**Kick-off: foot-pedal clay target thrower**

Shooters who practise alone have nobody to release their clays. We want an unpowered clay target thrower worked by a foot pedal, so that one person can launch a clay with both hands on the gun. Plan for 3,000 a year.

**Targets**
- Takes standard clays of 108 and 110 mm diameter, 25 to 28 mm high, about 105 g. Each should carry at least 30 m over level ground in still air.
- At least three launch angles, all between 10 and 45 degrees.
- Firing takes no more than 450 N from one foot, over no more than 220 mm of travel.
- A shooter may put full weight on the pedal: 900 N.
- Made ready by hand with no more than 50 N. If it is then left alone, it must hold no energy that could throw a clay.
- One person carries it: 10.5 kg at most. Made ready, at any launch angle, it goes into a car boot space of 1,000 x 700 x 600 mm with nothing taken off.
- Stands on uneven turf without pegs. It lives with rain, mud and grit.
- Lasts 20,000 throws, apart from cheap wearing parts.
- Feet are kept out of the path of the moving parts.

**Cost**
Works cost of no more than 90 euros, assembled. At this volume there is no budget for large dedicated tooling.

Processes and suppliers are open. Please show the main choices with their numbers, and say plainly where a target is missed or still needs a test.

---

**Where the energy waits**

A clay that flies 30 m must leave at about 17 to 18 m/s. At 105 g that is some 17 J in the clay, and the arm that throws it takes about as much again. I aim for 35 J from a spring.

The obvious trap is cocked by hand against its spring. With a pull of 620 N on a 61 mm crank, the hand at the tip of a 368 mm arm would need 620 x 61 / 368 = 103 N. That is twice the limit, and the trap would then stand loaded. So the hand only swings the arm back to a latch, and the foot stretches the spring and trips the latch in one stroke. With the pedal up at 22 or 32 degrees, the spring just carries the pedal's weight, about 14 N. At 5.4 N/mm that is 2.6 mm of stretch, or 0.02 J. At 12 degrees a stop holds the pedal lower, which leaves 7.2 mm, or 0.14 J.

**Spring, crank and pedal**

The main spring has 48 coils of 5 mm wire, 34 mm across and 296 mm long when free. At the middle launch angle it is stretched 115 mm at the trip: 5.4 x 115 = 620 N. It still has about 6 mm of stretch when the crank is nearest the pedal, so it gives 0.5 x 5.4 x (115² - 6²) / 1000 = 36 J.

The pedal lever carries a post, and the spring pulls on a tension bolt through it. The pull passes 210 mm from the pedal's pivot and the middle of the tread lies at 341 mm, so the foot needs 620 x 210 / 341 = 382 N. The post leans back 21.5 degrees, which brings the bolt almost into line with the spring at the trip. Nuts can draw the bolt back 8 mm for 43 N more.

At the end of its stroke the lever lies level on a 6 mm plate between the rails. A shooter's weight then goes into the frame, not through the spring and the throwing head.

**Holding the arm and letting go**

The latched crank is well off dead centre. The spring's line passes about 35 mm from the shaft, so the latch holds 620 x 35 / 367 = 59 N. The arm bears on the flat side of the latch, along the latch's own pivot axis, so this load cannot open it. A chain from the pedal draws the latch back near the end of the stroke, and it frees the arm after about 5 degrees. It can swing 65 degrees, so a chain hooked too short fires early but does not carry the foot's load.

The arm has no hard stop. It overruns, stretches the spring again and swings back.

**Three launch angles that cannot slip**

The head tilts on a bolt in an upright pedestal, to 12, 22 or 32 degrees. At the highest setting the spring's 580 N passes about 100 mm from that bolt, a moment of 58 N·m. A clamped sector would have to hold 58 / 0.072 = 810 N by friction, which takes over 5,000 N of clamping at a friction of 0.15. A hand knob does not give that. Instead, the knob's M6 stud goes through one of three holes, 72 mm from the bolt, and carries the load in shear.

**A head beside the pedal**

The post must swing past the head's beam, so the head sits 35 mm right of the pedal. The post then clears the beam by 8 mm. I could hold the head between two uprights, but that adds a second folded plate and another pivot. One pedestal on the right rail is cheaper.

The price is sway. The unbalanced arm shakes the head sideways at each throw with about 180 N, and the frame's own sway on turf raises this to about 250 N. Both are estimates still to be tested. The pedestal is therefore 6 mm plate, folded along its rear edge and welded all round its foot. A 70 mm tie between the rails, beside the pedestal's front bolt, makes the left rail share the load.

**Standing on turf**

Two pointed legs, 460 mm apart, and a short rear foot settle on uneven ground where four legs would rock. The middle of the lowered tread lies ahead of the rear foot, so the shooter's weight holds the frame down.

The rails are 30 x 30 x 4 angle in S355. With 900 N on the tread, the rear foot carries about 778 N, 295 mm behind the edge of the stop plate. Each rail bends with 778 x 0.295 / 2 = 115 N·m, or about 130 MPa.

**An arm that spins the clay**

The arm is one aluminium section with a tray, an upright rail and a T-slot. It weighs about 0.3 kg; the same section in steel would weigh nearly three times that and leave less energy for the clay. The clay's shoulder rolls along a rubber strip 9 mm proud of the rail, so its wider rim stays clear. A spring clip presses on the clay, with an estimated 4 to 7 N over the range of heights. It slides in the T-slot to set the direction.

The shaft runs in two flanged sintered bushes, 12 mm in bore. The spring pulls 17 mm above the middle of the upper one, so the shaft bends with 620 x 17 = 10.5 N·m, or 62 MPa.

**A hoop that fits the boot**

A guard outside the whole sweep would be more than 2 x 368 = 736 mm wide, and the boot allows 700. I take a 610 mm hoop of polyethylene tube, which flexes as the head tilts. It marks the danger area but does not enclose it.

**Made without press dies**

The cost limit and 3,000 a year rule out large pressings and castings. Frame, lever and beam are sawn from stock angle and tube, then drilled and MIG welded. Plates are laser cut, and bent where needed to an inside radius of at least one thickness. Holes close to a bend are drilled afterwards. Pins, shaft and housing are turned. The arm and its strip are cut from extrusions, whose dies are cheap.

Painted steel is powder coated; the latch, crank and stays are zinc plated. Bushes, knob, chain, shoulder screws and fasteners are bought in standard sizes.

**Putting it together**

1. Weld and coat the base, crossbar, pedestal, pedal and head.
2. Hang the pedal between the rails, then bolt on the crossbar and pedestal.
3. Fit the bushes, tilt bracket and latch to the head, and mount it.
4. Build the arm on its crank, drop the shaft through the bushes and secure it below.
5. Fit the tension bolt, hoop and stays.
6. With the head at 22 degrees and the pedal up, hook on the slack spring and close it in with its keeper.
7. Hang the chain, set the trip point and test fire.

**Check against the brief**

Four changes asked for below are not yet in the model that follows. The fold-out hoop, the spring's catch cord, the marks on the chain and the tension bolt's shorter adjustment all hold up its release.

- **Clays of 108 and 110 mm:** met. The wider rim stays 3.5 mm off the rail, and the clip presses on both heights.
- **30 m of flight:** to be tested. I estimate 30 to 35 m, with no margin at 32 degrees or with the clip set far out. If a clay falls short at 32 degrees, the tension bolt must be drawn back for that setting, where the foot force has room.
- **Launch angles:** met, at 12, 22 and 32 degrees.
- **Foot force, 450 N:** not shown. The worst case is about 420 N at 12 degrees, plus 27 N at full spring adjustment, which leaves almost no margin: a spring 1% stiffer brings 447 x 1.01 = 451 N. The spring's tolerance has to be set, and the bolt's 8 mm of adjustment shortened to suit, before release. These figures hold with the chain in its right link; hooked too long at 12 degrees, it can let the force pass 450 N. The right link for each angle therefore needs a mark, which is not in the model yet.
- **Foot travel, 220 mm:** met as drawn, but not shown with welding tolerances. Hanging freely on the spring at 12 degrees, the tread would travel about 224 mm. The raised post therefore meets the saddle's rear edge, which holds the tread 7.5 mm lower, for 224 - 7.5 = 216.5 mm. This is to be measured on a welded trap because only 3.5 mm is left; the spring then keeps 7.5 x 210 / 341 = 4.6 mm more stretch. A stop plate welded 1.3 mm low would add 1.3 x 341 / 126 = 3.5 mm of travel, so its height needs a tolerance that the welding jig can hold. The travel is 202 mm at 22 degrees and less at 32.
- **900 N on the pedal:** met by calculation, with the rails at 130 MPa against a yield of 355 MPa and the lever at about 100 MPa against 235 MPa. Local peaks in the rails, estimated at up to 210 MPa, are to be tested.
- **Cocking, 50 N:** to be tested; I expect about 10 N. At 12 degrees, with the tension bolt drawn back 8 mm, the stretch left in the spring adds up to (15.2 x 5.4 - 14) x 35 / 367 = 6.5 N.
- **No stored energy:** met, with 0.02 J in the spring, or about 0.14 J at 12 degrees, where the stop holds the pedal lower. With the tension bolt drawn back 8 mm as well, that becomes at most 0.5 x 5.4 x (2.6 + 4.6 + 8)² / 1000 = 0.62 J. The raised pedal holds about 2 J more, too little to throw a clay.
- **Mass:** met with the present hoop, 9.3 kg; the fold-out one has to be weighed.
- **Boot space:** met with the present hoop; the fold-out one has to be measured when folded. It is 610 mm wide; at 22 degrees it is 845 mm long and 490 mm high. It grows to about 900 mm long at 12 degrees and 525 mm high at 32.
- **Uneven turf, rain and grit:** to be tested.
- **20,000 throws:** to be tested. Watch the pedestal's foot weld and the right rail at the pedestal's front bolt. The main spring's hooks are highly stressed, so the spring is a wearing part. Holding a broken spring is missed. A catch cord through its coils, looped on the crank pin and the tension bolt and not on the hooks, must do this; whether the cord's slack stays clear of the crank and the closing coils has to be tested. Firing empty shortens the frame's life.
- **Feet kept clear:** missed outside the hoop. The arm's tip passes about 63 mm beyond it at each side, and about 160 mm ahead of it in plan at 22 degrees. Nobody may stand beside or in front. The hoop needs sides and a front that fold out past the tip's whole sweep but below the clay's path, fold in for the boot and, while folded, block the pedal against the shooter's 900 N. The hinges and this block have to be worked out within the 10.5 - 9.3 = 1.2 kg left, and add cost.
- **90 euros:** not costed. Stock sections, laser-cut plate, the single pedestal and standard bought parts serve it. All parts and the assembly work, with the fold-out hoop and catch cord, still have to be priced.

Two more points remain. At 32 degrees the post passes the latched arm with only about 4 mm to spare, and the starting arm passes the post with under 7 mm. Neither gap is proven until weld tolerances and the head's sway are added up; if these can close either, the post must be made narrower, with its bolt hole moved to keep the nut off the bend. The chain must also be hooked into another link after each change of launch angle.

design.py (build123d, millimetres) builds the pieces and their assembly, and ends with product, the parts list, where each made piece names the folder of its shop programs. Its other words: bodies: what moves as one, the first standing still; joins: how the copies of a body hold; joints: a tree, each at 0 in the pose drawn; after: joints that move first; holds_by: the pair that keeps a setting, or hand, or load; lifts_off: kept on by its weight, or free to be pulled out; stops: copies that meet at the end of a range; springs: their two ends; order: each copy with the way it comes from, and how far; show: about six seconds of the product at work; comes_out: pulls right out; slings: cloth or cord fast to two bodies; bends: pressed aside as the other moves; in_place: wound, tied or threaded where it sits; yearly: how many are made in a year; spec: the ratings, loads, sizes and flows of such a product. Part 1 of 2:

FILE: design.py
"""Foot-pedal clay target thrower. x is to the right and y is forward."""
from math import asin, cos, degrees, radians, sin, tan

from build123d import *


CLEAR = {3: 3.4, 4: 4.5, 5: 5.5, 6: 6.6, 8: 9}  # clearance holes, by thread
CLOSE = {8: 8.3, 10: 10.3}  # holes at pivots
SHOULDER = {8: (30, 6, 11, 13, 5.5, 4), 10: (45, 8, 13, 16, 7, 5)}  # ISO 7379, by shoulder: length, thread, its length, head, its height, key
WASHER = {3: (7, 3.2, 0.5), 8: (16, 8.4, 1.6), 10: (20, 10.5, 2)}  # ISO 7089, by thread: outside, bore, thickness
UP = (Align.CENTER, Align.CENTER, Align.MIN)
DOWN = (Align.CENTER, Align.CENTER, Align.MAX)

# Base: origin on top of the rails, at the crossbar's rear edge
SLOPE, FRAME_T = 11, 3
RAIL_REAR, RAIL_FRONT, RAIL_IN, RAIL_H, RAIL_T = -550, 21, 16.5, 30, 4  # rolled angle 30 x 30 x 4
FOOT_HALF, FOOT_RETURN = 53, 35
BAR_HALF, BAR_W = 230, 25  # rolled angle 25 x 25 x 3, mitred and welded to its legs
BOLT_X, BAR_BOLT_Y = 32, 11
PEDESTAL_BOLTS = (-153, -48)
PEDAL_PIVOT = (-122, -17)
STOP_AT, STOP_L, STOP_T = -108, 36, 6  # the lever lands flat on this plate, which ties the rails
TIE_AT, TIE_L, TIE_T = (-30, -5), 70, 6  # welded between the rails beside the pedestal's front bolt, so that both bear the head's sway
STUD_AT, STUD_D, STUD_HALF = (-197, -21), 8, 46  # it also ties the rails
STUD_ROOT, STUD_GROOVE, STUD_PITCH, STUD_RINGS = 7.2, 3, 5, 3  # rings that grip the hoop
BASE_Z = (FRAME_T - RAIL_REAR) * sin(radians(SLOPE)) + RAIL_H * cos(radians(SLOPE))
LEG = (BASE_Z + BAR_W * sin(radians(SLOPE))) / cos(radians(SLOPE))
BASE = Pos(0, 0, BASE_Z) * Rot(SLOPE, 0, 0)

# Pedestal, in the base's frame
PLATE_T = 4
SOLE_W, SOLE_T, SOLE_Y = 35, 6, (-166, -8)
PEDESTAL_X, PEDESTAL_REAR, PEDESTAL_NOSE = 48, -138, 15
PEDESTAL_T, PEDESTAL_BEND_R = 6, 7.5  # the swinging arm bends it to both sides, so its foot is welded all round
FLANGE_H, FLANGE_SLOPE = 92, 4  # the bend runs to the plate's top, with no notch, and the flange slopes down from it
TILT_PIVOT = (-46, 120)
ELEVATION, ELEVATION_STEP = 22, 10  # settings of 12, 22 and 32 degrees
INDEX_R, INDEX_ANGLE = 72, 30

# Head: origin on top of the beam, on the arm's axis
HEAD_X, HEAD_PIVOT = 35, (-222, -48)
TUBE_W, TUBE_H, TUBE_WALL, TUBE_R = 30, 25, 2, 3
BEAM_REAR, BEAM_FRONT = -394, 27
BRACKET_T, SECTOR_R = 6, 80  # the sector swings ahead of the pedestal's bend
SADDLE_X, SADDLE_Y = (-31, 37), (-295, -175)
UP_STOP_Y = -278  # the post rises to this edge of the saddle, which keeps the tread's travel under 220 at the lowest elevation; at the others the main spring goes slack first
BEAM_SCREWS, ACCESS_D = [(-4, -217), (-4, -283)], 14
TAB_SCREW, TAB_W = (21, -207), 28
GUARD_BEND, GUARD_L, GUARD_H, GUARD_FOOT = (4, -384), 35, 32, 20
GUARD_SLANT = 54  # post and lever pass on its left
HOUSING_D, HOUSING_HOLE, HOUSING_FIT, HOUSING_Z = 25, 22, 21.8, (-30, 12)  # it stands out of the beam for a weld at both ends
BUSH_BORE, BUSH_D, BUSH_L, BUSH_FLANGE, BUSH_T = 12, 18, 12, 24, 3
HEAD = BASE * Pos(HEAD_X, *TILT_PIVOT) * Rot(ELEVATION - SLOPE, 0, 0) * Pos(0, -HEAD_PIVOT[0], -HEAD_PIVOT[1])

# Latch: origin at its pivot, on its left face. Its nut tightens on the bolt's shoulder, so the slot stays open.
LATCH_X, LATCH_PIVOT, LATCH_LEAN = 8.5, (-367, -14), 3
LATCH_W, LATCH_UP, LATCH_DOWN, LATCH_HOLES, LATCH_EYE = 18, 108, 26, (84, 97), (5, 32)
LATCH_PULLED, LATCH_SWING = 15, 65  # it frees the arm at 5 degrees; the swing to spare keeps the foot's load off a chain that is hooked short
SLOT_W, SLOT_X = 5, LATCH_X + PLATE_T / 2
SLOT_END = LATCH_PIVOT[0] + LATCH_W / 2 + (LATCH_PIVOT[1] + TUBE_WALL) * tan(radians(LATCH_LEAN)) - 1.45  # the latch's front stop
LOWER_SLOT = (LATCH_PIVOT[0] - 10, LATCH_PIVOT[0] + 22)  # its front end stops the latch's tail
ANCHOR, ANCHOR_D = (7, -302), 3
LATCH = HEAD * Pos(LATCH_X, *LATCH_PIVOT) * Rot(LATCH_LEAN, 0, 0)

# Arm: origin on its axis, on top of the tray
ARM_Z, ARM_TURN, ARM_SWING = 58, 1.5, 275
TRAY_T, TRAY_LEFT, TRAY_RIGHT, LIP_H = 2, -24.5, 51, 5.5
WALL_T, WALL_H = 2.5, 33
GROOVE_X, GROOVE_W = 19, 5.5
TEE_W, TEE_H, TEE_WALL = 8.4, 4, 1.8  # under the groove, a T-slot for ISO 4017 M5 heads
ARM_ROOT, ROOT_CORNER, ARM_TIP, TIP_SLANT = 84, (0, 14), -359, 11
TOOTH_TIP, TOOTH_LAND, NOTCH_R = -367.5, 2, 5
TOOTH_X = (LATCH_X + TOOTH_TIP * sin(radians(ARM_TURN))) / cos(radians(ARM_TURN))
ROOT_BOLTS = [(-10.5, -16 + 38 * k) for k in range(3)]
SPACER_D, SPACER_H = 20, 25
STRIP_L, STRIP_IN, STRIP_OUT, STRIP_TOP, STRIP_DOWN, STRIP_BACK = 260, 9, 2.5, 3, 21, 10  # the rim of a 108 or 110 clay clears the rail
STRIP_SKIN, STRIP_BEAD = 2, 6  # hollow above the bead that the clay rolls on
CLAY_D, CLAY_SHOULDER, CLAY_H, CLAY_Y = 108, 99, 28, -227  # standard clay target
CLAY_X = TRAY_LEFT + WALL_T + STRIP_IN + CLAY_SHOULDER / 2
CLIP_T, CLIP_W, CLIP_HEEL, CLIP_LOOP, CLIP_R = 0.8, 22, -165, -92, 20
CLIP_KNEE, CLIP_TOE, CLIP_TIP, CLIP_PRESS = (40, 17), (4, -80), 21, 0.3
CLIP_FREE = 10  # the knee is bent so many degrees further than it sits: the toe presses a 28 clay with 7 N and a 25 one with 4
CLIP_BOLT_Y, CLIP_STUD_Y = -103, -148
CLIP_RANGE = [-260, 210]  # the clip aims the throw: the clay leaves 30 degrees to the right as drawn, and straight ahead when both sit 100 further in
ARM = HEAD * Pos(0, 0, ARM_Z) * Rot(0, 0, ARM_TURN)

# Crank, in the arm's frame: the main spring pulls its pin, ahead and to the left of the shaft
CRANK_T, CRANK_AT, CRANK_RIM = 8, (-33, 51), 12.5
CRANK_Z = -TRAY_T - CRANK_T
PIN_D, PIN_BODY = 10, 16  # shaft and pin go through the plate at their full body and are welded on both sides
SWIVEL_D, SWIVEL_T, SWIVEL_ROOT, SWIVEL_L, SPRING_Z = 30, 2.5, 15, 8, -32  # its flange and the keeper shut in the spring's hook, which is 24 inside
KEEPER, THRUST = (30, 10.5, 2.5), (18, 12.1, 1)  # ISO 7093 and DIN 988: outside, bore, thickness
PLAY, END_PLAY = 0.05, 0.4
SHAFT_CLIP, PIN_CLIP = (9, 18.5, 1.1), (8, 16, 1)  # DIN 6799: groove, outside, thickness
SHAFT_CLIP_Z = HOUSING_Z[0] - BUSH_T - ARM_Z - END_PLAY - THRUST[2]
PIN_CLIP_Z = SPRING_Z - SWIVEL_L / 2 - END_PLAY - KEEPER[2]

# Pedal: origin at its pivot, the lever along -y
PEDAL_RISE, PEDAL_RANGE = 18.5, [-28.68, 7.5]  # its stops
PEDAL_REST, PEDAL_TRIP = -26.5, 4  # cocked, it hangs on the spring at the first; 390 N at the tread's middle trip the latch at the second
LEVER_BUSH = (10, 12, 7, 18, 1)  # bore, outside, length, flange, its thickness
LEVER_L, LEVER_NOSE, LEVER_WALL, LEVER_R = 410, 16, 3, 4
TREAD_W, TREAD_Y = 60, (-450, -232)
LUG_X, LUG_Y, LUG_W, LUG_H = 3, -199, 14, 14
POST_T, POST_AT, POST_LEAN, POST_W, POST_H, POST_FLANGE, POST_HOLE = 5, (-1, -91), 21.5, 26, 178, (56, 13), (-4, 164)
PEDAL = BASE * Pos(0, *PEDAL_PIVOT) * Rot(-PEDAL_RISE, 0, 0)
POST = PEDAL * Pos(*POST_AT, TUBE_H / 2) * Rot(POST_LEAN, 0, 0)

# Tension bolt and springs. The main spring gives 5.4 N/mm, and pulls 620 N at the trip; the nuts draw the bolt back by up to 8 for more.
BOLT_D, BOLT_TAIL, BOLT_EYE, EYE_D, EYE_END, EYE_FLAT, BOLT_THREAD = 8, 17, 38, 6.5, 10, 18, 37
MAIN_WIRE, MAIN_D, MAIN_COILS, MAIN_FREE = 5, 34, 48, 296
RETURN_WIRE, RETURN_D, RETURN_COILS, RETURN_FREE = 0.9, 7, 46, 53
TENSION = POST * Pos(POST_HOLE[0], 0, POST_HOLE[1]) * Rot(-90, 0, 0)

# Hoop: it keeps feet away, but the arm's tip reaches past it. Origin on the stud, in its own plane; each bend is (radius, degrees)
HOOP_D, HOOP_WALL, HOOP_RISE, HOOP_END, HOOP_GRIP = 10, 1.25, 35.2, 24, 22
HOOP_REAR, HOOP_SIDE, HOOP_CORNER, STAY_TURN = (220, 60), (760, 24), (125, 80), 51
STAY_D, STAY_FLAT, STAY_END, EAR_AT, EAR_W, EAR_REACH = 6, 16, 7, (25.7, -8, -14), 18, 10
HOOP = BASE * Pos(0, *STUD_AT) * Rot(HOOP_RISE - SLOPE, 0, 0)

# Chain and snap hook. After a change of elevation the hook goes into the link that trips the latch just before the pedal stops.
LINK_WIRE, LINK_PITCH, LINK_W, LINKS, TAIL_LINKS = 2, 12, 8, 12, 7  # DIN 5685 A
HOOK_WIRE, HOOK_L, HOOK_BIG, HOOK_SMALL, HOOK_SWING = 3.5, 31.5, 7.5, 4.5, 6
LATCH_HOLE_D = 7


def at(place, x=0, y=0, z=0):
    return (place * Pos(x, y, z)).position


def way(place, x, y, z):
    return at(place, x, y, z) - at(place)


def path(start, heading, *moves):
    """A centre line of straights (a length) and bends (radius, degrees to the left)."""
    with BuildLine() as line:
        for move in moves:
            leg = JernArc(start, heading, *move) if isinstance(move, tuple) else Line(start, Vector(start) + Vector(heading) * move)
            start, heading = leg @ 1, leg % 1
    return Wire(line.edges())


def folded(t, *points, r=None):
    """The section of sheet t thick along a centre line, bent to an inside radius of r, or else of t."""
    with BuildSketch() as section:
        with BuildLine():
            FilletPolyline(*points, radius=(r or t) + t / 2)
        trace(line_width=t)
    return section.sketch


def polar(centre, radius, angle):
    return centre[0] + radius * cos(radians(angle)), centre[1] + radius * sin(radians(angle))


def turned(*outline):
    """A round piece from its (radius, z) outline."""
    with BuildPart() as piece:
        with BuildSketch(Plane.XZ):
            Polygon(*outline, align=None)
        revolve()
    return piece.part


# Base

def make_right_rail(bolts=PEDESTAL_BOLTS):
    with BuildPart() as rail:
        with BuildSketch(Plane.XZ.offset(-RAIL_FRONT)), Locations((RAIL_IN, 0)):
            Rectangle(RAIL_H, RAIL_T, align=(Align.MIN, Align.MAX))
            Rectangle(RAIL_T, RAIL_H, align=(Align.MIN, Align.MAX))
        extrude(amount=RAIL_FRONT - RAIL_REAR)
        with Locations(*[(BOLT_X, y) for y in (BAR_BOLT_Y, *bolts)]):
            Hole(CLEAR[8] / 2)
        for place, size in ((PEDAL_PIVOT, 10), (STUD_AT, STUD_D)):
            with Locations(Plane.YZ), Locations(place):
                Hole(CLOSE[size] / 2)
    return rail.part


def make_left_rail():
    return mirror(make_right_rail(()), Plane.YZ)


def make_rear_foot():
    x, y = FOOT_HALF - FRAME_T / 2, RAIL_REAR - FRAME_T / 2
    with BuildPart() as foot:
        with BuildSketch():
            add(folded(FRAME_T, (-x, y + FOOT_RETURN), (-x, y), (x, y), (x, y + FOOT_RETURN)))
        extrude(amount=-RAIL_H)
    return foot.part


def make_pedal_stop():
    with BuildPart() as stop:
        Box(2 * RAIL_IN, STOP_L, STOP_T, align=DOWN)
    return stop.part


def make_rail_tie():
    with BuildPart() as tie:
        Box(2 * RAIL_IN, TIE_L, TIE_T, align=DOWN)
    return tie.part


def make_crossbar():
    with BuildPart() as bar:
        with BuildSketch(Plane.YZ), Locations((BAR_W, FRAME_T)):
            Rectangle(BAR_W, FRAME_T, align=Align.MAX)
            Rectangle(FRAME_T, BAR_W, align=Align.MAX)
        extrude(amount=BAR_HALF)
        split(bisect_by=Plane((BAR_HALF, 0, FRAME_T), z_dir=(-1, 0, 1)))
        with Locations((BOLT_X, BAR_BOLT_Y)):
            Hole(CLEAR[8] / 2)
        mirror(about=Plane.YZ)
    return bar.part


def make_right_leg(mitre=(1, 0)):
    """Origin at the top of its heel, which runs down to a point."""
    with BuildPart() as leg:
        with BuildSketch():
            Rectangle(BAR_W, FRAME_T, align=Align.MIN)
            Rectangle(FRAME_T, BAR_W, align=Align.MIN)
        extrude(amount=-LEG - FRAME_T)
        split(bisect_by=Plane((0, 0, 0), z_dir=(*mitre, 1)), keep=Keep.BOTTOM)
        split(bisect_by=Plane((0, 0, -LEG - FRAME_T), z_dir=(-1, -1, 1)))  # the point
    return leg.part


def make_left_leg():
    return make_right_leg((0, 1))


def make_hoop_stud():
    r, root = STUD_D / 2, STUD_ROOT / 2
    with BuildPart() as stud:
        add(turned((0, 0), (r, 0), (r, STUD_HALF - 1.5), (root, STUD_HALF), (0, STUD_HALF)))
        with Locations(*[(0, 0, STUD_HALF - 1 - STUD_PITCH * (k + 1)) for k in range(STUD_RINGS)]):
            add(sleeve(2 * STUD_D, STUD_ROOT, STUD_GROOVE), mode=Mode.SUBTRACT)
        mirror(about=Plane.XY)
    return stud.part


# Pedestal and tilt bracket

def make_sole_plate():
    with BuildPart() as plate:
        with BuildSketch():
            with Locations((RAIL_IN + SOLE_W / 2, sum(SOLE_Y) / 2)):
                RectangleRounded(SOLE_W, SOLE_Y[1] - SOLE_Y[0], 5)
            with Locations(*[(BOLT_X, y) for y in PEDESTAL_BOLTS]):
                Circle(CLEAR[8] / 2, mode=Mode.SUBTRACT)
        extrude(amount=SOLE_T)
    return plate.part


INDEX_HOLES = [polar(TILT_PIVOT, INDEX_R, 180 + INDEX_ANGLE + k * ELEVATION_STEP) for k in (-1, 0, 1)]


def make_pedestal():
    t, steepest = PEDESTAL_T, ELEVATION + ELEVATION_STEP - SLOPE
    front, rear = TILT_PIVOT[0] + PEDESTAL_NOSE, PEDESTAL_REAR + t + PEDESTAL_BEND_R
    crown = polar(TILT_PIVOT, PEDESTAL_NOSE, 90 + steepest)
    top, root = crown[1] - (crown[0] - rear) * tan(radians(steepest)), PEDESTAL_X - t - PEDESTAL_BEND_R
    with BuildPart() as pedestal:
        with BuildSketch(Plane.XY.offset(SOLE_T)):
            add(folded(t, (RAIL_IN, PEDESTAL_REAR + t / 2), (PEDESTAL_X - t / 2, PEDESTAL_REAR + t / 2), (PEDESTAL_X - t / 2, front), r=PEDESTAL_BEND_R))
        extrude(amount=top - SOLE_T)
        with BuildSketch(Plane.XZ.offset(-PEDESTAL_REAR)):
            Polygon((RAIL_IN, FLANGE_H), (root - FLANGE_SLOPE, FLANGE_H), (root, top), (RAIL_IN, top), align=None)
        extrude(amount=-t, mode=Mode.SUBTRACT)
        with BuildSketch(Plane.YZ.offset(PEDESTAL_X)):
            Polygon((rear, top), (front, top), (front, TILT_PIVOT[1]), crown, align=None)
            with Locations(TILT_PIVOT):
                Circle(PEDESTAL_NOSE)
        extrude(amount=-t)
        with Locations(Plane.YZ):
            with Locations(TILT_PIVOT):
                Hole(CLOSE[8] / 2)
            with Locations(*INDEX_HOLES):
                Hole(CLEAR[6] / 2)
    return pedestal.part


KNOB_AT = polar(HEAD_PIVOT, INDEX_R, 180 + INDEX_ANGLE + SLOPE - ELEVATION)
SECTOR_X = PEDESTAL_X - PEDESTAL_T - BRACKET_T - HEAD_X


def make_sector():
    top = -TUBE_H - BRACKET_T
    corner = polar(HEAD_PIVOT, SECTOR_R, 180 - degrees(asin((top - HEAD_PIVOT[1]) / SECTOR_R)))
    heel, nose = polar(HEAD_PIVOT, SECTOR_R, 210), HEAD_PIVOT[0] + PEDESTAL_NOSE
    with BuildPart() as sector:
        with BuildSketch(Plane.YZ.offset(SECTOR_X)) as outline:
            with BuildLine():
                Polyline(heel, (nose, heel[1] + 25), (nose, top), corner)
                RadiusArc(corner, heel, -SECTOR_R)
            make_face()
            fillet(outline.vertices().sort_by(Axis.Y)[:2], 8)
            with Locations(HEAD_PIVOT):
                Circle(CLOSE[8] / 2, mode=Mode.SUBTRACT)
            with Locations(KNOB_AT):
                Circle(3, mode=Mode.SUBTRACT)  # M6
        extrude(amount=BRACKET_T)
    return sector.part


def make_saddle():
    (left, right), (rear, front) = SADDLE_X, SADDLE_Y
    with BuildPart() as saddle:
        with BuildSketch(Plane.XY.offset(-TUBE_H)) as outline:
            Polygon((-TUBE_W / 2, rear), (right, rear), (right, front), (left, front), (left, UP_STOP_Y), (-TUBE_W / 2, UP_STOP_Y), align=None)
            fillet(outline.vertices(), 3)
            with Locations(*BEAM_SCREWS):
                Circle(3, mode=Mode.SUBTRACT)  # M6
            with Locations(TAB_SCREW):
                Circle(CLEAR[6] / 2, mode=Mode.SUBTRACT)
        extrude(amount=-BRACKET_T)
    return saddle.part


# Head

def tube(rear, front, wall, r):
    """Rectangular tube along y, about its axis."""
    with BuildPart() as piece:
        with BuildSketch(Plane.XZ.offset(-front)):
            RectangleRounded(TUBE_W, TUBE_H, r)
            RectangleRounded(TUBE_W - 2 * wall, TUBE_H - 2 * wall, r - wall, mode=Mode.SUBTRACT)
        extrude(amount=front - rear)
    return piece.part


def make_beam():
    with BuildPart() as beam:
        add(Pos(0, 0, -TUBE_H / 2) * tube(BEAM_REAR, BEAM_FRONT, TUBE_WALL, TUBE_R))
        Hole(HOUSING_HOLE / 2)
        with Locations(*BEAM_SCREWS):
            Hole(CLEAR[6] / 2)
            Hole(ACCESS_D / 2, TUBE_H / 2)
        with Locations(ANCHOR):
            Hole(ANCHOR_D / 2, TUBE_H / 2)
        with BuildSketch():
            SlotCenterPoint((SLOT_X, BEAM_REAR), (SLOT_X, SLOT_END), SLOT_W)
        extrude(amount=-TUBE_R, mode=Mode.SUBTRACT)
        with BuildSketch(Plane.XY.offset(-TUBE_H)):
            SlotCenterPoint((SLOT_X, sum(LOWER_SLOT) / 2), (SLOT_X, LOWER_SLOT[1]), SLOT_W)
        extrude(amount=TUBE_R, mode=Mode.SUBTRACT)
        with Locations(Plane.YZ), Locations(LATCH_PIVOT):
            Hole(CLOSE[8] / 2)
    return beam.part


def make_guard():
    """Stands on the beam, left of the latch, and keeps the slack chain away from the post."""
    x, y = GUARD_BEND
    with BuildPart() as guard:
        with BuildSketch():
            add(folded(FRAME_T, polar(GUARD_BEND, GUARD_L, 180 + GUARD_SLANT), GUARD_BEND, (x, y + GUARD_FOOT)))
        extrude(amount=GUARD_H)
        fillet(guard.edges().group_by(Axis.Z)[-1].sort_by(Axis.Y)[0], 3)
        with BuildSketch(Plane.YZ):
            Polygon((y + GUARD_FOOT, 0), (y + GUARD_FOOT, GUARD_H), (y + GUARD_FOOT / 2, GUARD_H), align=None)
        extrude(amount=TUBE_W, mode=Mode.SUBTRACT)
    return guard.part


def make_beam_tab():
    with BuildPart() as tab:
        with BuildSketch(Plane.XY.offset(-TUBE_H)) as outline:
            with Locations((TUBE_W / 2, TAB_SCREW[1])):
                Rectangle(2 * TAB_SCREW[0] - TUBE_W + 2, TAB_W, align=(Align.MIN, Align.CENTER))
            fillet(outline.vertices().group_by(Axis.X)[-1], 10)
            with Locations(TAB_SCREW):
                Circle(3, mode=Mode.SUBTRACT)  # M6
        extrude(amount=BRACKET_T)
    return tab.part


def tab(width, reach, hole, t):
    """A round-ended tab about its hole, with its root toward -x."""
    with BuildPart() as piece:
        with BuildSketch():
            Circle(width / 2)
            Rectangle(reach, width, align=(Align.MAX, Align.CENTER))
            Circle(hole / 2, mode=Mode.SUBTRACT)
        extrude(amount=t)
    return piece.part


def make_stay_ear():
    return tab(EAR_W, EAR_REACH, CLEAR[4], FRAME_T)


def make_housing():
    (low, high), r, fit, bore = HOUSING_Z, HOUSING_D / 2, HOUSING_FIT / 2, BUSH_D / 2
    return turned((bore, low + 0.5), (bore + 0.5, low), (fit, low), (fit, 0), (r, 0), (r, high), (bore + 0.5, high), (bore, high - 0.5))

def make_latch():
    half = LATCH_W / 2
    with BuildPart() as latch:
        with BuildSketch(Plane.YZ) as outline:
            Polygon((-half, -LATCH_DOWN), (0.5, -LATCH_DOWN), (half, 0), (half, LATCH_UP), (-half, LATCH_UP), align=None)
            fillet(outline.vertices(), 4)
            Circle(CLOSE[8] / 2, mode=Mode.SUBTRACT)
            with Locations(*[(0, z) for z in LATCH_HOLES]):
                Circle(LATCH_HOLE_D / 2, mode=Mode.SUBTRACT)
            with Locations(LATCH_EYE):
                Circle(ANCHOR_D / 2, mode=Mode.SUBTRACT)
        extrude(amount=PLATE_T)
    return latch.part


# Arm

TEE_FLOOR = -TRAY_T - TEE_H - TEE_WALL
TEE_INSIDE = [(GROOVE_W / 2, 0), (GROOVE_W / 2, -TRAY_T), (TEE_W / 2, -TRAY_T), (TEE_W / 2, -TRAY_T - TEE_H)]
TEE_OUTSIDE = [(TEE_W / 2 + TEE_WALL, -TRAY_T), (TEE_W / 2 + TEE_WALL, TEE_FLOOR)]


def both_sides(half, side):
    """One half of the T-slot's outline on that side of the groove, and back along the other."""
    return [(GROOVE_X + side * x, z) for x, z in half] + [(GROOVE_X - side * x, z) for x, z in reversed(half)]

ARM_SECTION = [(TRAY_LEFT, -TRAY_T), *both_sides(TEE_OUTSIDE, -1), (TRAY_RIGHT - TRAY_T, -TRAY_T), (TRAY_RIGHT - TRAY_T, -LIP_H), (TRAY_RIGHT, -LIP_H), (TRAY_RIGHT, 0),
               *both_sides(TEE_INSIDE, 1), (TRAY_LEFT + WALL_T, 0), (TRAY_LEFT + WALL_T, WALL_H), (TRAY_LEFT, WALL_H)]
# The tip, from left to right: a ramp of 24 degrees that pushes the latch aside, the tooth's square holding face, a notch, and the slanted end
TIP_LINE = [(TRAY_LEFT, ARM_TIP), (TRAY_LEFT + WALL_T, ARM_TIP), (TOOTH_X - TOOTH_LAND, TOOTH_TIP), (TOOTH_X, TOOTH_TIP), (TOOTH_X, ARM_TIP + NOTCH_R),
            (TOOTH_X + 2 * NOTCH_R, ARM_TIP + NOTCH_R), (TRAY_RIGHT, ARM_TIP + TIP_SLANT)]
ROOT_LINE = [(TRAY_RIGHT, ROOT_CORNER[1]), (ROOT_CORNER[0], ARM_ROOT)]


def make_arm():
    with BuildPart() as arm:
        with BuildSketch(Plane.XZ.offset(-ARM_ROOT)):
            Polygon(*ARM_SECTION, align=None)
        extrude(amount=ARM_ROOT - TOOTH_TIP)
        with BuildSketch() as plan:
            Polygon(*TIP_LINE, *ROOT_LINE, (TRAY_LEFT, ARM_ROOT), align=None)
            fillet([plan.vertices().sort_by_distance(TIP_LINE[k])[0] for k in (1, 4)], NOTCH_R)
        extrude(amount=2 * WALL_H, both=True, mode=Mode.INTERSECT)
        with Locations(*ROOT_BOLTS):
            Hole(CLEAR[8] / 2)
    return arm.part


STRIP_SECTION = [(-WALL_T - STRIP_OUT, -STRIP_BACK), (-WALL_T, -STRIP_BACK), (-WALL_T, 0), (0, 0), (0, -STRIP_DOWN), (STRIP_IN, -STRIP_DOWN),
                 (STRIP_IN, STRIP_TOP - 1), (STRIP_IN - 1, STRIP_TOP), (1 - WALL_T - STRIP_OUT, STRIP_TOP), (-WALL_T - STRIP_OUT, STRIP_TOP - 1)]
STRIP_HOLLOW = [(STRIP_SKIN, 0), (STRIP_SKIN, STRIP_BEAD - STRIP_DOWN), (STRIP_IN - STRIP_SKIN, STRIP_BEAD - STRIP_DOWN), (STRIP_IN - STRIP_SKIN, 0)]


def make_friction_strip():
    with BuildPart() as strip:
        with BuildSketch(Plane.XZ):
            Polygon(*STRIP_SECTION, align=None)
            Polygon(*STRIP_HOLLOW, align=None, mode=Mode.SUBTRACT)
        extrude(amount=-STRIP_L)
    return strip.part


def make_spacer():
    r, bore = SPACER_D / 2, CLEAR[8] / 2
    return turned((bore, 0), (r - 0.5, 0), (r, 0.5), (r, SPACER_H - 0.5), (r - 0.5, SPACER_H), (bore, SPACER_H))


def make_clip():
    knee, toe = [r * (1 - cos(radians(CLIP_KNEE[1]))) for r in (CLIP_KNEE[0], CLIP_TOE[0])]
    fall = (2 * CLIP_R - knee - toe - CLAY_H + CLIP_PRESS) / sin(radians(CLIP_KNEE[1]))  # brings the toe down on the clay
    leg = CLIP_LOOP - CLIP_HEEL
    with BuildPart() as clip:
        with BuildSketch(Plane.YZ):
            trace(path((CLIP_HEEL, CLIP_T / 2), (1, 0), leg, (CLIP_R, 180), leg, CLIP_KNEE, fall, CLIP_TOE, CLIP_TIP).edges(), CLIP_T)
        extrude(amount=CLIP_W / 2, both=True)
        fillet(clip.faces().filter_by(lambda face: face.area < 2 * CLIP_W * CLIP_T).sort_by(Axis.Y)[0].edges().sort_by(SortBy.LENGTH)[:2], 2)
        with Locations((0, CLIP_BOLT_Y)):
            Hole(CLEAR[5] / 2, CLIP_R)
        with Locations((0, CLIP_STUD_Y)):
            Hole(CLEAR[5] / 2)
    return clip.part


def make_crank_plate():
    with BuildPart() as plate:
        with BuildSketch(Plane.XY.offset(CRANK_Z)):
            Polygon(ROOT_BOLTS[0], (0, 0), (ROOT_BOLTS[2][0] + 2, ROOT_BOLTS[2][1]), CRANK_AT, align=None)
            offset(amount=CRANK_RIM)
            with Locations((0, 0), CRANK_AT):
                Circle(PIN_BODY / 2 + 0.1, mode=Mode.SUBTRACT)
            with Locations(*ROOT_BOLTS):
                Circle(4, mode=Mode.SUBTRACT)  # M8
        extrude(amount=CRANK_T)
    return plate.part


def pin_outline(d, shoulder, clip, clip_z):
    """From the tip up: a journal with an E-clip's groove, and a body that ends just under the crank plate's top."""
    r, groove, under = (d - PLAY) / 2, clip[0] / 2, clip_z - clip[2] - 0.05
    return [(0, under - 3), (r - 0.5, under - 3), (r, under - 2.5), (r, under), (groove, under), (groove, clip_z), (r, clip_z), (r, shoulder),
            (PIN_BODY / 2, shoulder), (PIN_BODY / 2, -TRAY_T - 2), (0, -TRAY_T - 2)]


SHAFT_OUTLINE = pin_outline(BUSH_BORE, HOUSING_Z[1] + BUSH_T - ARM_Z, SHAFT_CLIP, SHAFT_CLIP_Z)
PIN_OUTLINE = pin_outline(PIN_D, SPRING_Z + SWIVEL_L / 2 + SWIVEL_T, PIN_CLIP, PIN_CLIP_Z)


def make_shaft():
    return turned(*SHAFT_OUTLINE)


def make_crank_pin():
    return turned(*PIN_OUTLINE)


def make_swivel():
    return make_bush(PIN_D, SWIVEL_ROOT, SWIVEL_L + SWIVEL_T, SWIVEL_D, SWIVEL_T)


# Pedal

def make_lever():
    with BuildPart() as lever:
        add(tube(-LEVER_L, LEVER_NOSE, LEVER_WALL, LEVER_R))
        with Locations(Plane.YZ):
            Hole(LEVER_BUSH[1] / 2)
    return lever.part


def make_tread():
    with BuildPart() as tread:
        with BuildSketch(Plane.XY.offset(TUBE_H / 2)):
            with Locations((0, sum(TREAD_Y) / 2)):
                RectangleRounded(TREAD_W, TREAD_Y[1] - TREAD_Y[0], 6)
        extrude(amount=PLATE_T)
    return tread.part


def make_chain_lug():
    return tab(LUG_W, LUG_H, CLEAR[3], FRAME_T)


def make_post():
    t, half, (wide, narrow) = POST_T, POST_W / 2, POST_FLANGE
    drop = tan(radians(POST_LEAN))  # the flange's foot follows the lever
    with BuildPart() as post:
        with BuildSketch():
            add(folded(t, (-half, t / 2), (half - t / 2, t / 2), (half - t / 2, wide)))
        extrude(amount=POST_H + t, both=True)
        with BuildSketch(Plane.YZ):
            Polygon((-t, 0), (2 * t + 1, 0), (3 * t, -3 * t * drop), (wide, -wide * drop), (narrow, POST_H), (narrow, POST_H + t), (-t, POST_H + t), align=None)
        extrude(amount=POST_W, both=True, mode=Mode.INTERSECT)
        with BuildSketch(Plane.XZ):
            with BuildLine():
                edge = Polyline((-half, POST_HOLE[1]), (-half, -wide), (POST_W, -wide), (POST_W, POST_H), (half - 2 * t - 1, POST_H))
                RadiusArc(edge @ 1, edge @ 0, -14)
            make_face()
            with Locations(POST_HOLE):
                Circle(CLOSE[8] / 2, mode=Mode.SUBTRACT)
        extrude(amount=wide, both=True, mode=Mode.INTERSECT)
    return post.part


def flattened(d, flat, end, hole):
    """A rod's hammered end, about its hole: the tip lies toward +z and the hole along x."""
    with BuildPart() as eye:
        with BuildSketch(Plane.XY.offset(end - flat)):
            Rectangle(0.4 * d, 1.96 * d)
        with BuildSketch(Plane.XY.offset(end - flat - 1.2 * d)):
            Circle(d / 2)
        loft()
        with Locations((0, 0, end)):
            Box(0.4 * d, 1.96 * d, flat, align=DOWN)
        with Locations(Plane.YZ):
            Hole(hole / 2)
    return eye.part


def make_tension_bolt():
    with BuildPart() as bolt:
        with Locations((0, 0, -BOLT_TAIL)):
            Cylinder(BOLT_D / 2, BOLT_TAIL + BOLT_EYE + EYE_END - EYE_FLAT - 1.2 * BOLT_D, align=UP)  # M8
        with Locations((0, 0, BOLT_EYE)):
            add(flattened(BOLT_D, EYE_FLAT, EYE_END, EYE_D))
    return bolt.part


# Springs

def sleeve(d, bore, length):
    return turned((bore / 2, 0), (d / 2, 0), (d / 2, length), (bore / 2, length))


MAIN_ENDS = at(ARM, CRANK_AT[0], CRANK_AT[1] + (SWIVEL_ROOT + MAIN_WIRE) / 2, SPRING_Z), at(TENSION, 0, 0, BOLT_EYE + (EYE_D - MAIN_WIRE) / 2)
RETURN_ENDS = at(LATCH, PLATE_T / 2, LATCH_EYE[0] + (ANCHOR_D - RETURN_WIRE) / 2, LATCH_EYE[1]), at(HEAD, ANCHOR[0], ANCHOR[1] - (ANCHOR_D - RETURN_WIRE) / 2, 0)
MAIN_L, RETURN_L = [(b - a).length for a, b in (MAIN_ENDS, RETURN_ENDS)]


def make_main_spring():
    r = (MAIN_D - MAIN_WIRE) / 2
    with BuildPart() as spring:
        add(Pos(0, 0, 2 * r - 3) * sleeve(MAIN_D, MAIN_D - 2 * MAIN_WIRE, MAIN_L - 4 * r + 6))
        with Locations((0, 0, r), (0, 0, MAIN_L - r)):  # the hooks
            Torus(r, MAIN_WIRE / 2, rotation=(90, 0, 0))
        Box(2 * MAIN_D, 2 * MAIN_D, MAIN_L, align=UP, mode=Mode.INTERSECT)  # they end at the middle of their wire
    return spring.part


def make_latch_spring():
    return sleeve(RETURN_D, RETURN_D - 2 * RETURN_WIRE, RETURN_L)


def along(a, b):
    """The place whose z runs from a to b and whose x lies across the product."""
    z = (b - a).normalized()
    return Plane(a, Vector(1, 0, 0) - z * z.X, z).location


# Hoop and stays. The hoop is centred on the arm's axis, so its left end turns in more tightly.

HOOP_START = (HOOP_END, 0), (1, 0), HOOP_GRIP, HOOP_REAR, HOOP_SIDE
FRONT_TURN = 180 - HOOP_REAR[1] - HOOP_SIDE[1] - HOOP_CORNER[1]
HOOP_FRONT = ((path(*HOOP_START, HOOP_CORNER) @ 1).X - HEAD_X) / sin(radians(FRONT_TURN)), 2 * FRONT_TURN
HOOP_LEFT = HOOP_REAR[0] - 2 * HEAD_X / tan(radians(HOOP_REAR[1] / 2)), HOOP_REAR[1]
HOOP_MOVES = *HOOP_START[2:], HOOP_CORNER, HOOP_FRONT, HOOP_CORNER, HOOP_SIDE, 2 * HEAD_X, HOOP_LEFT, HOOP_GRIP
TO_STAY = path(*HOOP_START, (HOOP_CORNER[0], STAY_TURN))
STAY_T = 0.4 * STAY_D


def stay_line(side):
    """A stay's two holes and the normal of its flats; side is 1 on the right and -1 on the left."""
    point, tangent = TO_STAY @ 1, TO_STAY % 1
    ear, hoop = at(HEAD, side * EAR_AT[0], *EAR_AT[1:]), at(HOOP, HEAD_X + side * (point.X - HEAD_X), point.Y)
    normal = Vector()
    for _ in range(3):
        end = hoop - normal * (HOOP_D + STAY_T) / 2
        normal = (end - ear).cross(way(HOOP, side * tangent.X, tangent.Y, 0)).normalized() * side
    return ear, end, normal


STAYS = [stay_line(side) for side in (1, -1)]
STAY_L = (STAYS[0][1] - STAYS[0][0]).length
HOOP_HOLES = [HOOP.inverse() * Plane(end + normal * (HOOP_D + STAY_T) / 2, z_dir=normal).location for _, end, normal in STAYS]


def make_hoop():
    with BuildPart() as hoop:
        with BuildSketch(Plane.YZ.offset(HOOP_END)):
            Circle(HOOP_D / 2)
            Circle(HOOP_D / 2 - HOOP_WALL, mode=Mode.SUBTRACT)
        sweep(path=path(*HOOP_START[:2], *HOOP_MOVES))
        with Locations(*HOOP_HOLES):
            Hole(CLEAR[4] / 2, HOOP_D)
    return hoop.part


def make_stay():
    with BuildPart() as stay:
        Cylinder(STAY_D / 2, STAY_L + 2 * (STAY_END - STAY_FLAT - 1.2 * STAY_D))
        with Locations(Pos(0, 0, STAY_L / 2), Pos(0, 0, -STAY_L / 2) * Rot(180, 0, 0)):
            add(flattened(STAY_D, STAY_FLAT, STAY_END, CLEAR[4]))
    return stay.part


# Bought parts

AF = {3: 5.5, 4: 7, 5: 8, 6: 10, 8: 13}  # across flats, by thread


def hexagon(d, height, bore=0):
    with BuildPart() as piece:
        with BuildSketch():
            RegularPolygon(AF[d] / 2, 6, major_radius=False)
        extrude(amount=height)
        Cone(AF[d] / 2 + 1.5 * height, AF[d] / 2 - 0.2, height, align=UP, mode=Mode.INTERSECT)
        if bore:
            Hole(bore / 2)
    return piece.part


def make_bolt(d, length):
    return hexagon(d, {5: 3.5, 8: 5.3}[d]) + Cylinder(d / 2, length, align=DOWN)


def make_nut(d):
    return hexagon(d, {3: 2.4, 4: 3.2, 5: 4.7, 6: 5.2, 8: 6.8}[d], d)


def make_locknut(d):
    return make_nut(d) + sleeve(0.9 * AF[d], d, {3: 4, 4: 5, 5: 6.3, 6: 7, 8: 9.2}[d])


def make_screw(d, length, head_d, head_h, edge, key=0):
    """A round head with a hexagon socket, or with a cross if there is no key."""
    with BuildPart() as screw:
        Cylinder(head_d / 2, head_h, align=UP)
        fillet(screw.edges().sort_by(Axis.Z)[-1], edge)
        Cylinder(d / 2, length, align=DOWN)
        with BuildSketch(Plane.XY.offset(head_h)):
            if key:
                RegularPolygon(key / 2, 6, major_radius=False)
            else:
                Rectangle(d, d / 4)
                Rectangle(d / 4, d)
        extrude(amount=-0.6 * head_h, mode=Mode.SUBTRACT)
    return screw.part


def make_shoulder_screw(d):
    """The shoulder stands on z = 0, and the thread points down."""
    length, thread, reach, head_d, head_h, key = SHOULDER[d]
    return Pos(0, 0, length) * make_screw(d, length, head_d, head_h, 0.5, key) + Cylinder(thread / 2, reach, align=DOWN)


def make_wing_nut():
    with BuildPart() as nut:
        Cone(5, 4, 6.5, align=UP)
        with BuildSketch(Plane.XZ):
            Polygon((-4, 2), (4, 2), (12.5, 9.5), (12.5, 11.5), (8.5, 13), (3, 6.5), (-3, 6.5), (-8.5, 13), (-12.5, 11.5), (-12.5, 9.5), align=None)
        extrude(amount=1, both=True)
        Hole(2.5)
    return nut.part


def make_e_clip(groove, outside, t):
    with BuildPart() as clip:
        with BuildSketch():
            Circle(outside / 2)
            Circle(groove / 2, mode=Mode.SUBTRACT)
            Rectangle(outside, 0.85 * groove, align=(Align.MIN, Align.CENTER), mode=Mode.SUBTRACT)
        extrude(amount=t)
    return clip.part


def make_bush(bore=BUSH_BORE, d=BUSH_D, length=BUSH_L, flange=BUSH_FLANGE, t=BUSH_T):
    """The flange stands on z = 0."""
    return turned((bore / 2, t - length), (d / 2, t - length), (d / 2, 0), (flange / 2, 0), (flange / 2, t), (bore / 2, t))


KNOB_D, KNOB_H, KNOB_HUB, KNOB_NECK, KNOB_STUD = 32, 21, 12, 10, 12  # DIN 6336


def make_knob():
    with BuildPart() as knob:
        with BuildSketch(Plane.XY.offset(KNOB_NECK)) as star:
            Circle(KNOB_D / 2)
            with PolarLocations(KNOB_D * 0.56, 7):
                Circle(KNOB_D * 0.15, mode=Mode.SUBTRACT)
            fillet(star.vertices(), 2)
        extrude(amount=KNOB_H - KNOB_NECK)
        fillet(knob.edges().group_by(Axis.Z)[-1], 1.5)
        Cylinder(KNOB_HUB / 2, KNOB_NECK, align=UP)
        Cylinder(3, KNOB_STUD, align=DOWN)
    return knob.part


def loop(wire, *moves):
    """A closed ring of wire in the xy plane: its top is the origin and it hangs toward -y."""
    with BuildPart() as ring:
        with BuildSketch(Plane.YZ):
            Circle(wire / 2)
        sweep(path=path((0, 0), (-1, 0), *moves))
    return ring.part


def make_snap_hook():
    reach = HOOK_L - HOOK_BIG - HOOK_SMALL
    taper = degrees(asin((HOOK_BIG - HOOK_SMALL) / reach))
    side, shoulder = reach * cos(radians(taper)), (HOOK_BIG, 90 + taper)
    return loop(HOOK_WIRE, shoulder, side, (HOOK_SMALL, 180 - 2 * taper), side, shoulder)


HOOK = Pos(at(LATCH, PLATE_T / 2, 0, LATCH_HOLES[0])) * Rot(90 - HOOK_SWING, 0, 0) * Pos(0, (HOOK_WIRE - LATCH_HOLE_D) / 2 + 0.45, 0)
LUG = PEDAL * Pos(LUG_X, LUG_Y, TUBE_H / 2 + LUG_H) * Rot(0, 90, 0)
HOOK_END = at(HOOK, 0, HOOK_WIRE / 2 - HOOK_L + 0.2)
BOLTED = at(LUG, 0, 0, FRAME_T + LINK_WIRE / 2)
LAST_LINK = along(BOLTED, Vector(BOLTED.X, HOOK_END.Y, HOOK_END.Z)) * Pos(0, 0, -1.6)


def make_chain():
    """The last link is bolted flat on the lug, the working links sag from the hook to it with a quarter twist, and the spare ones hang from the first."""
    r, count, pitch = (LINK_W - LINK_WIRE) / 2, LINKS - 1, LINK_PITCH - 0.1
    side = LINK_PITCH + LINK_WIRE - 2 * r
    link = Rot(-90, 0, 0) * Pos(0, LINK_WIRE / 2) * loop(LINK_WIRE, (r, 90), side, (r, 180), side, (r, 90))
    end = at(LAST_LINK, 0, 0, pitch)
    kink = degrees((24 * (1 - (end - HOOK_END).length / (count * pitch)) / (count ** 2 - 1)) ** 0.5)
    working = [along(HOOK_END, end) * Rot(kink * (count - 1) / 2, 0, 0)]
    for _ in range(count - 1):
        working.append(working[-1] * Pos(0, 0, pitch) * Rot(-kink, 0, 0))
    places = [place * Rot(0, 0, 90 * (k + 1 + k / (count - 1))) for k, place in enumerate(working)]
    places += [Pos(at(working[0], 0, -2, pitch - 3)) * Rot(180, 0, 90 * k) * Pos(0, 0, k * pitch) for k in range(TAIL_LINKS)]
    return Compound([(place * link).solid() for place in (*places, LAST_LINK * Rot(0, 0, 90))])


def make_clay():
    rim, shoulder = CLAY_D / 2, CLAY_SHOULDER / 2
    steps = [(shoulder - 2 - 5.5 * k - 3.5 * up, 20.5 + 2.5 * k) for k in range(4) for up in (0, 1)]
    with BuildPart() as clay:
        add(turned((rim - 4, 0), (rim, 0), (rim, 9), (rim - 1.5, 10.5), (shoulder, 11), (shoulder, 18), *steps, (0, CLAY_H), (0, CLAY_H - 2.5), (28, CLAY_H - 3), (45, 16)))
        with PolarLocations(41, 12), Locations(Pos(0, 0, 24) * Rot(0, 24, 0)):
            Box(14, 1.2, 3, mode=Mode.SUBTRACT)
    return clay.part


RIGHT, LEFT, UNDER = Rot(0, 90, 0), Rot(0, -90, 0), Rot(180, 0, 0)
FRAME_BOLTS = [(BOLT_X, BAR_BOLT_Y, FRAME_T), (-BOLT_X, BAR_BOLT_Y, FRAME_T), *[(BOLT_X, y, SOLE_T) for y in PEDESTAL_BOLTS]]
EARS = [Plane(ear, (Vector(1, 0, 0) - n * n.X) * side, n).location for side, (ear, _, n) in zip((1, -1), STAYS)]
STOP = PEDAL * Rot(PEDAL_RANGE[1], 0, 0) * Pos(0, STOP_AT, -TUBE_H / 2)
PIVOT_ENDS = [BASE * Pos(side * (RAIL_IN + RAIL_T), *PEDAL_PIVOT) * turn for side, turn in ((1, RIGHT), (-1, LEFT))]
PIVOT_NUT = PIVOT_ENDS[0] * Pos(0, 0, WASHER[10][2])
CLIP = ARM * Pos(GROOVE_X, 0)
KNOB = HEAD * Pos(PEDESTAL_X - HEAD_X, *KNOB_AT) * RIGHT

if __name__ == "__main__":
    locknut4, locknut8 = make_locknut(4), make_locknut(8)
    bolt8, bush, lever_bush, spacer = make_bolt(8, 20), make_bush(), make_bush(*LEVER_BUSH), make_spacer()
    root_bolt, washer10, stay, ear = make_bolt(8, 35), sleeve(*WASHER[10]), make_stay(), make_stay_ear()

    assembly = Compound(children=[
        BASE * make_right_rail(),  # Right rail-1
        BASE * make_left_rail(),  # Left rail-1
        BASE * make_rear_foot(),  # Rear foot-1
        BASE * make_crossbar(),  # Crossbar-1
        BASE * Pos(BAR_HALF, BAR_W, FRAME_T) * Rot(0, 0, 180) * make_right_leg(),  # Right leg-1
        BASE * Pos(-BAR_HALF, BAR_W, FRAME_T) * Rot(0, 0, -90) * make_left_leg(),  # Left leg-1
        STOP * make_pedal_stop(),  # Pedal stop-1

        BASE * Pos(0, *TIE_AT) * make_rail_tie(),  # Rail tie-1
        BASE * Pos(0, *STUD_AT) * RIGHT * make_hoop_stud(),  # Hoop stud-1
        BASE * make_sole_plate(),  # Sole plate-1
        BASE * make_pedestal(),  # Pedestal-1
        *[BASE * Pos(p) * bolt8 for p in FRAME_BOLTS],  # Frame bolt
        *[BASE * Pos(x, y, -RAIL_T) * UNDER * locknut8 for x, y, _ in FRAME_BOLTS],  # Locknut M8
        PIVOT_NUT * UNDER * make_shoulder_screw(10),  # Pedal bolt-1
        PIVOT_NUT * Pos(0, 0, WASHER[8][2]) * locknut8,  # Locknut M8-5
        PIVOT_NUT * sleeve(*WASHER[8]),  # Washer M8-1
        *[place * washer10 for place in PIVOT_ENDS],  # Washer M10
        *[PEDAL * turn * Pos(0, 0, TUBE_W / 2) * lever_bush for turn in (RIGHT, LEFT)],  # Lever bush
        PEDAL * make_lever(),  # Lever-1
        PEDAL * make_tread(),  # Tread-1
        POST * make_post(),  # Post-1
        LUG * Rot(0, 0, 180) * make_chain_lug(),  # Chain lug-1
        LUG * Pos(0, 0, FRAME_T + LINK_WIRE) * sleeve(*WASHER[3]),  # Washer M3-1
        LUG * Pos(0, 0, FRAME_T + LINK_WIRE + 0.5) * make_screw(3, 12, 5.6, 2.4, 1.4),  # Chain screw-1
        LUG * UNDER * make_locknut(3),  # Locknut M3-1
        TENSION * make_tension_bolt(),  # Tension bolt-1
        TENSION * UNDER * sleeve(24, 8.4, 2),  # Post washer-1
        TENSION * Pos(0, 0, -2) * UNDER * locknut8,  # Locknut M8-6
        TENSION * Pos(0, 0, POST_T) * make_nut(8),  # Nut M8-1
        HEAD * make_sector(),  # Sector-1
        HEAD * make_saddle(),  # Saddle-1
        HEAD * Pos(SECTOR_X, *HEAD_PIVOT) * LEFT * make_bolt(8, 25),  # Tilt bolt-1
        HEAD * Pos(PEDESTAL_X - HEAD_X, *HEAD_PIVOT) * RIGHT * locknut8,  # Locknut M8-7
        KNOB * make_knob(),  # Knob-1
        HEAD * make_beam(),  # Beam-1
        HEAD * make_guard(),  # Guard-1
        HEAD * make_beam_tab(),  # Beam tab-1
        HEAD * make_housing(),  # Housing-1
        *[HEAD * Pos(0, 0, z) * turn * bush for z, turn in zip(HOUSING_Z, (UNDER, Rot()))],  # Bush
        *[HEAD * Pos(x, y, TUBE_WALL - TUBE_H) * make_screw(6, 8, 10, 6, 0.5, 5) for x, y in BEAM_SCREWS],  # Beam screw
        HEAD * Pos(*TAB_SCREW, -TUBE_H - BRACKET_T) * UNDER * make_screw(6, 12, 10.5, 3.3, 2.8, 4),  # Tab screw-1
        LATCH * make_latch(),  # Latch-1
        HEAD * Pos(TUBE_W / 2, *LATCH_PIVOT) * LEFT * make_shoulder_screw(8),  # Latch bolt-1
        HEAD * Pos(TUBE_W / 2, *LATCH_PIVOT) * RIGHT * make_locknut(6),  # Locknut M6-1
        along(*RETURN_ENDS) * make_latch_spring(),  # Latch spring-1
        ARM * make_arm(),  # Arm-1
        ARM * Pos(TRAY_LEFT + WALL_T, ARM_TIP, WALL_H) * make_friction_strip(),  # Friction strip-1
        *[ARM * Pos(p) * spacer for p in ROOT_BOLTS],  # Spacer
        *[ARM * Pos(*p, SPACER_H) * root_bolt for p in ROOT_BOLTS],  # Root bolt
        CLIP * make_clip(),  # Clip-1
        CLIP * Pos(0, CLIP_BOLT_Y, -TRAY_T) * UNDER * Rot(0, 0, 90) * make_bolt(5, 12),  # Clip bolt-1
        CLIP * Pos(0, CLIP_BOLT_Y, CLIP_T) * make_wing_nut(),  # Wing nut-1
        CLIP * Pos(0, CLIP_STUD_Y, -TRAY_T) * UNDER * Rot(0, 0, 90) * make_bolt(5, 50),  # Clip stud-1
        CLIP * Pos(0, CLIP_STUD_Y, 2 * CLIP_R + CLIP_T) * make_locknut(5),  # Locknut M5-1
        ARM * make_crank_plate(),  # Crank plate-1
        ARM * make_shaft(),  # Shaft-1
        ARM * Pos(0, 0, SHAFT_CLIP_Z) * sleeve(*THRUST),  # Thrust washer-1
        ARM * Pos(0, 0, SHAFT_CLIP_Z - SHAFT_CLIP[2]) * make_e_clip(*SHAFT_CLIP),  # Shaft clip-1
        ARM * Pos(CRANK_AT) * make_crank_pin(),  # Crank pin-1
        ARM * Pos(*CRANK_AT, SPRING_Z + SWIVEL_L / 2) * make_swivel(),  # Swivel-1
        ARM * Pos(*CRANK_AT, PIN_CLIP_Z) * sleeve(*KEEPER),  # Keeper-1
        ARM * Pos(*CRANK_AT, PIN_CLIP_Z - PIN_CLIP[2]) * make_e_clip(*PIN_CLIP),  # Pin clip-1
        along(*MAIN_ENDS) * make_main_spring(),  # Main spring-1
        ARM * Pos(CLAY_X, CLAY_Y) * make_clay(),  # Clay-1
        HOOK * make_snap_hook(),  # Snap hook-1
        Pos() * make_chain(),  # Chain-1
        HOOP * make_hoop(),  # Hoop-1
        *[place * Pos(0, 0, -STAY_T / 2 - FRAME_T) * ear for place in EARS],  # Stay ear
        *[Plane((a + b) / 2, n, b - a).location * stay for a, b, n in STAYS],  # Stay
        *[place * Pos(0, 0, STAY_T / 2) * make_screw(4, 12, 7, 4, 0.4, 3) for place in EARS],  # Ear screw
        *[HOOP * place * Pos(0, 0, HOOP_D / 2) * make_screw(4, 20, 7.6, 2.2, 1.9, 2.5) for place in HOOP_HOLES],  # Hoop screw
        *[place * Pos(0, 0, -STAY_T / 2 - FRAME_T) * UNDER * locknut4 for place in EARS],  # Stay nut
        *[HOOP * place * Pos(0, 0, -HOOP_D / 2 - STAY_T) * UNDER * locknut4 for place in HOOP_HOLES],  # Stay nut
    ])

STEEL, WHITE, BLUE, RED, ZINC, BLACK = "mild steel S235", "#eeeeea paint", "#0b2f6b paint", "#e0180f paint", "zinc steel", "blackened steel"
MADE = {
    **dict.fromkeys(["Right rail", "Left rail", "Hoop stud"], ("structural steel S355", WHITE)),
    **dict.fromkeys(["Rear foot", "Crossbar", "Right leg", "Left leg", "Pedal stop", "Beam", "Guard", "Beam tab", "Housing", "Stay ear"], (STEEL, WHITE)),
    **dict.fromkeys(["Sole plate", "Pedestal", "Sector", "Saddle", "Lever", "Tread", "Post", "Chain lug"], (STEEL, BLUE)),
    **dict.fromkeys(["Shaft", "Crank pin"], ("structural steel S355", ZINC)),
    **dict.fromkeys(["Latch", "Crank plate", "Stay"], (STEEL, ZINC)), "Tension bolt": ("bolt steel 23MnB4", ZINC),
    "Arm": ("aluminium 6061-T6", RED), "Spacer": ("aluminium 6061-T6", "aluminium"), "Swivel": ("brass C360", "brass"),
    "Friction strip": ("rubber EPDM", "black rubber"), "Clip": ("stainless spring steel 301", "stainless steel"),
    "Main spring": ("spring steel", "black paint"), "Latch spring": ("stainless steel 304", "stainless steel"), "Hoop": ("HDPE", "#f01c24 plastic"),
    "Rail tie": (STEEL, WHITE),
}
BOUGHT = {
    "Frame bolt": "ISO4017 M8x20", "Tilt bolt": "ISO4017 M8x25", "Root bolt": "ISO4017 M8x35", "Chain screw": "ISO7045 M3x12",
    "Beam screw": "ISO4762 M6x8", "Tab screw": "ISO7380 M6x12", "Clip bolt": "ISO4017 M5x12", "Clip stud": "ISO4017 M5x50",
    "Ear screw": "ISO4762 M4x12", "Hoop screw": "ISO7380 M4x20", "Stay nut": "ISO10511 M4", "Locknut M5": "ISO7040 M5", "Locknut M6": "ISO7040 M6",
    "Locknut M8": "ISO7040 M8", "Nut M8": "ISO4032 M8", "Wing nut": "DIN315 M5", "Washer M3": "ISO7089 M3", "Locknut M3": "ISO10511 M3",
    "Washer M8": "ISO7089 M8", "Washer M10": "ISO7089 M10", "Shaft clip": "DIN6799 9", "Pin clip": "DIN6799 8",
}
pieces = {name: {"folder": name.lower().replace(" ", "_"), "material": material, "finish": finish} for name, (material, finish) in MADE.items()}
pieces |= {name: {"bought": size} for name, size in BOUGHT.items()}
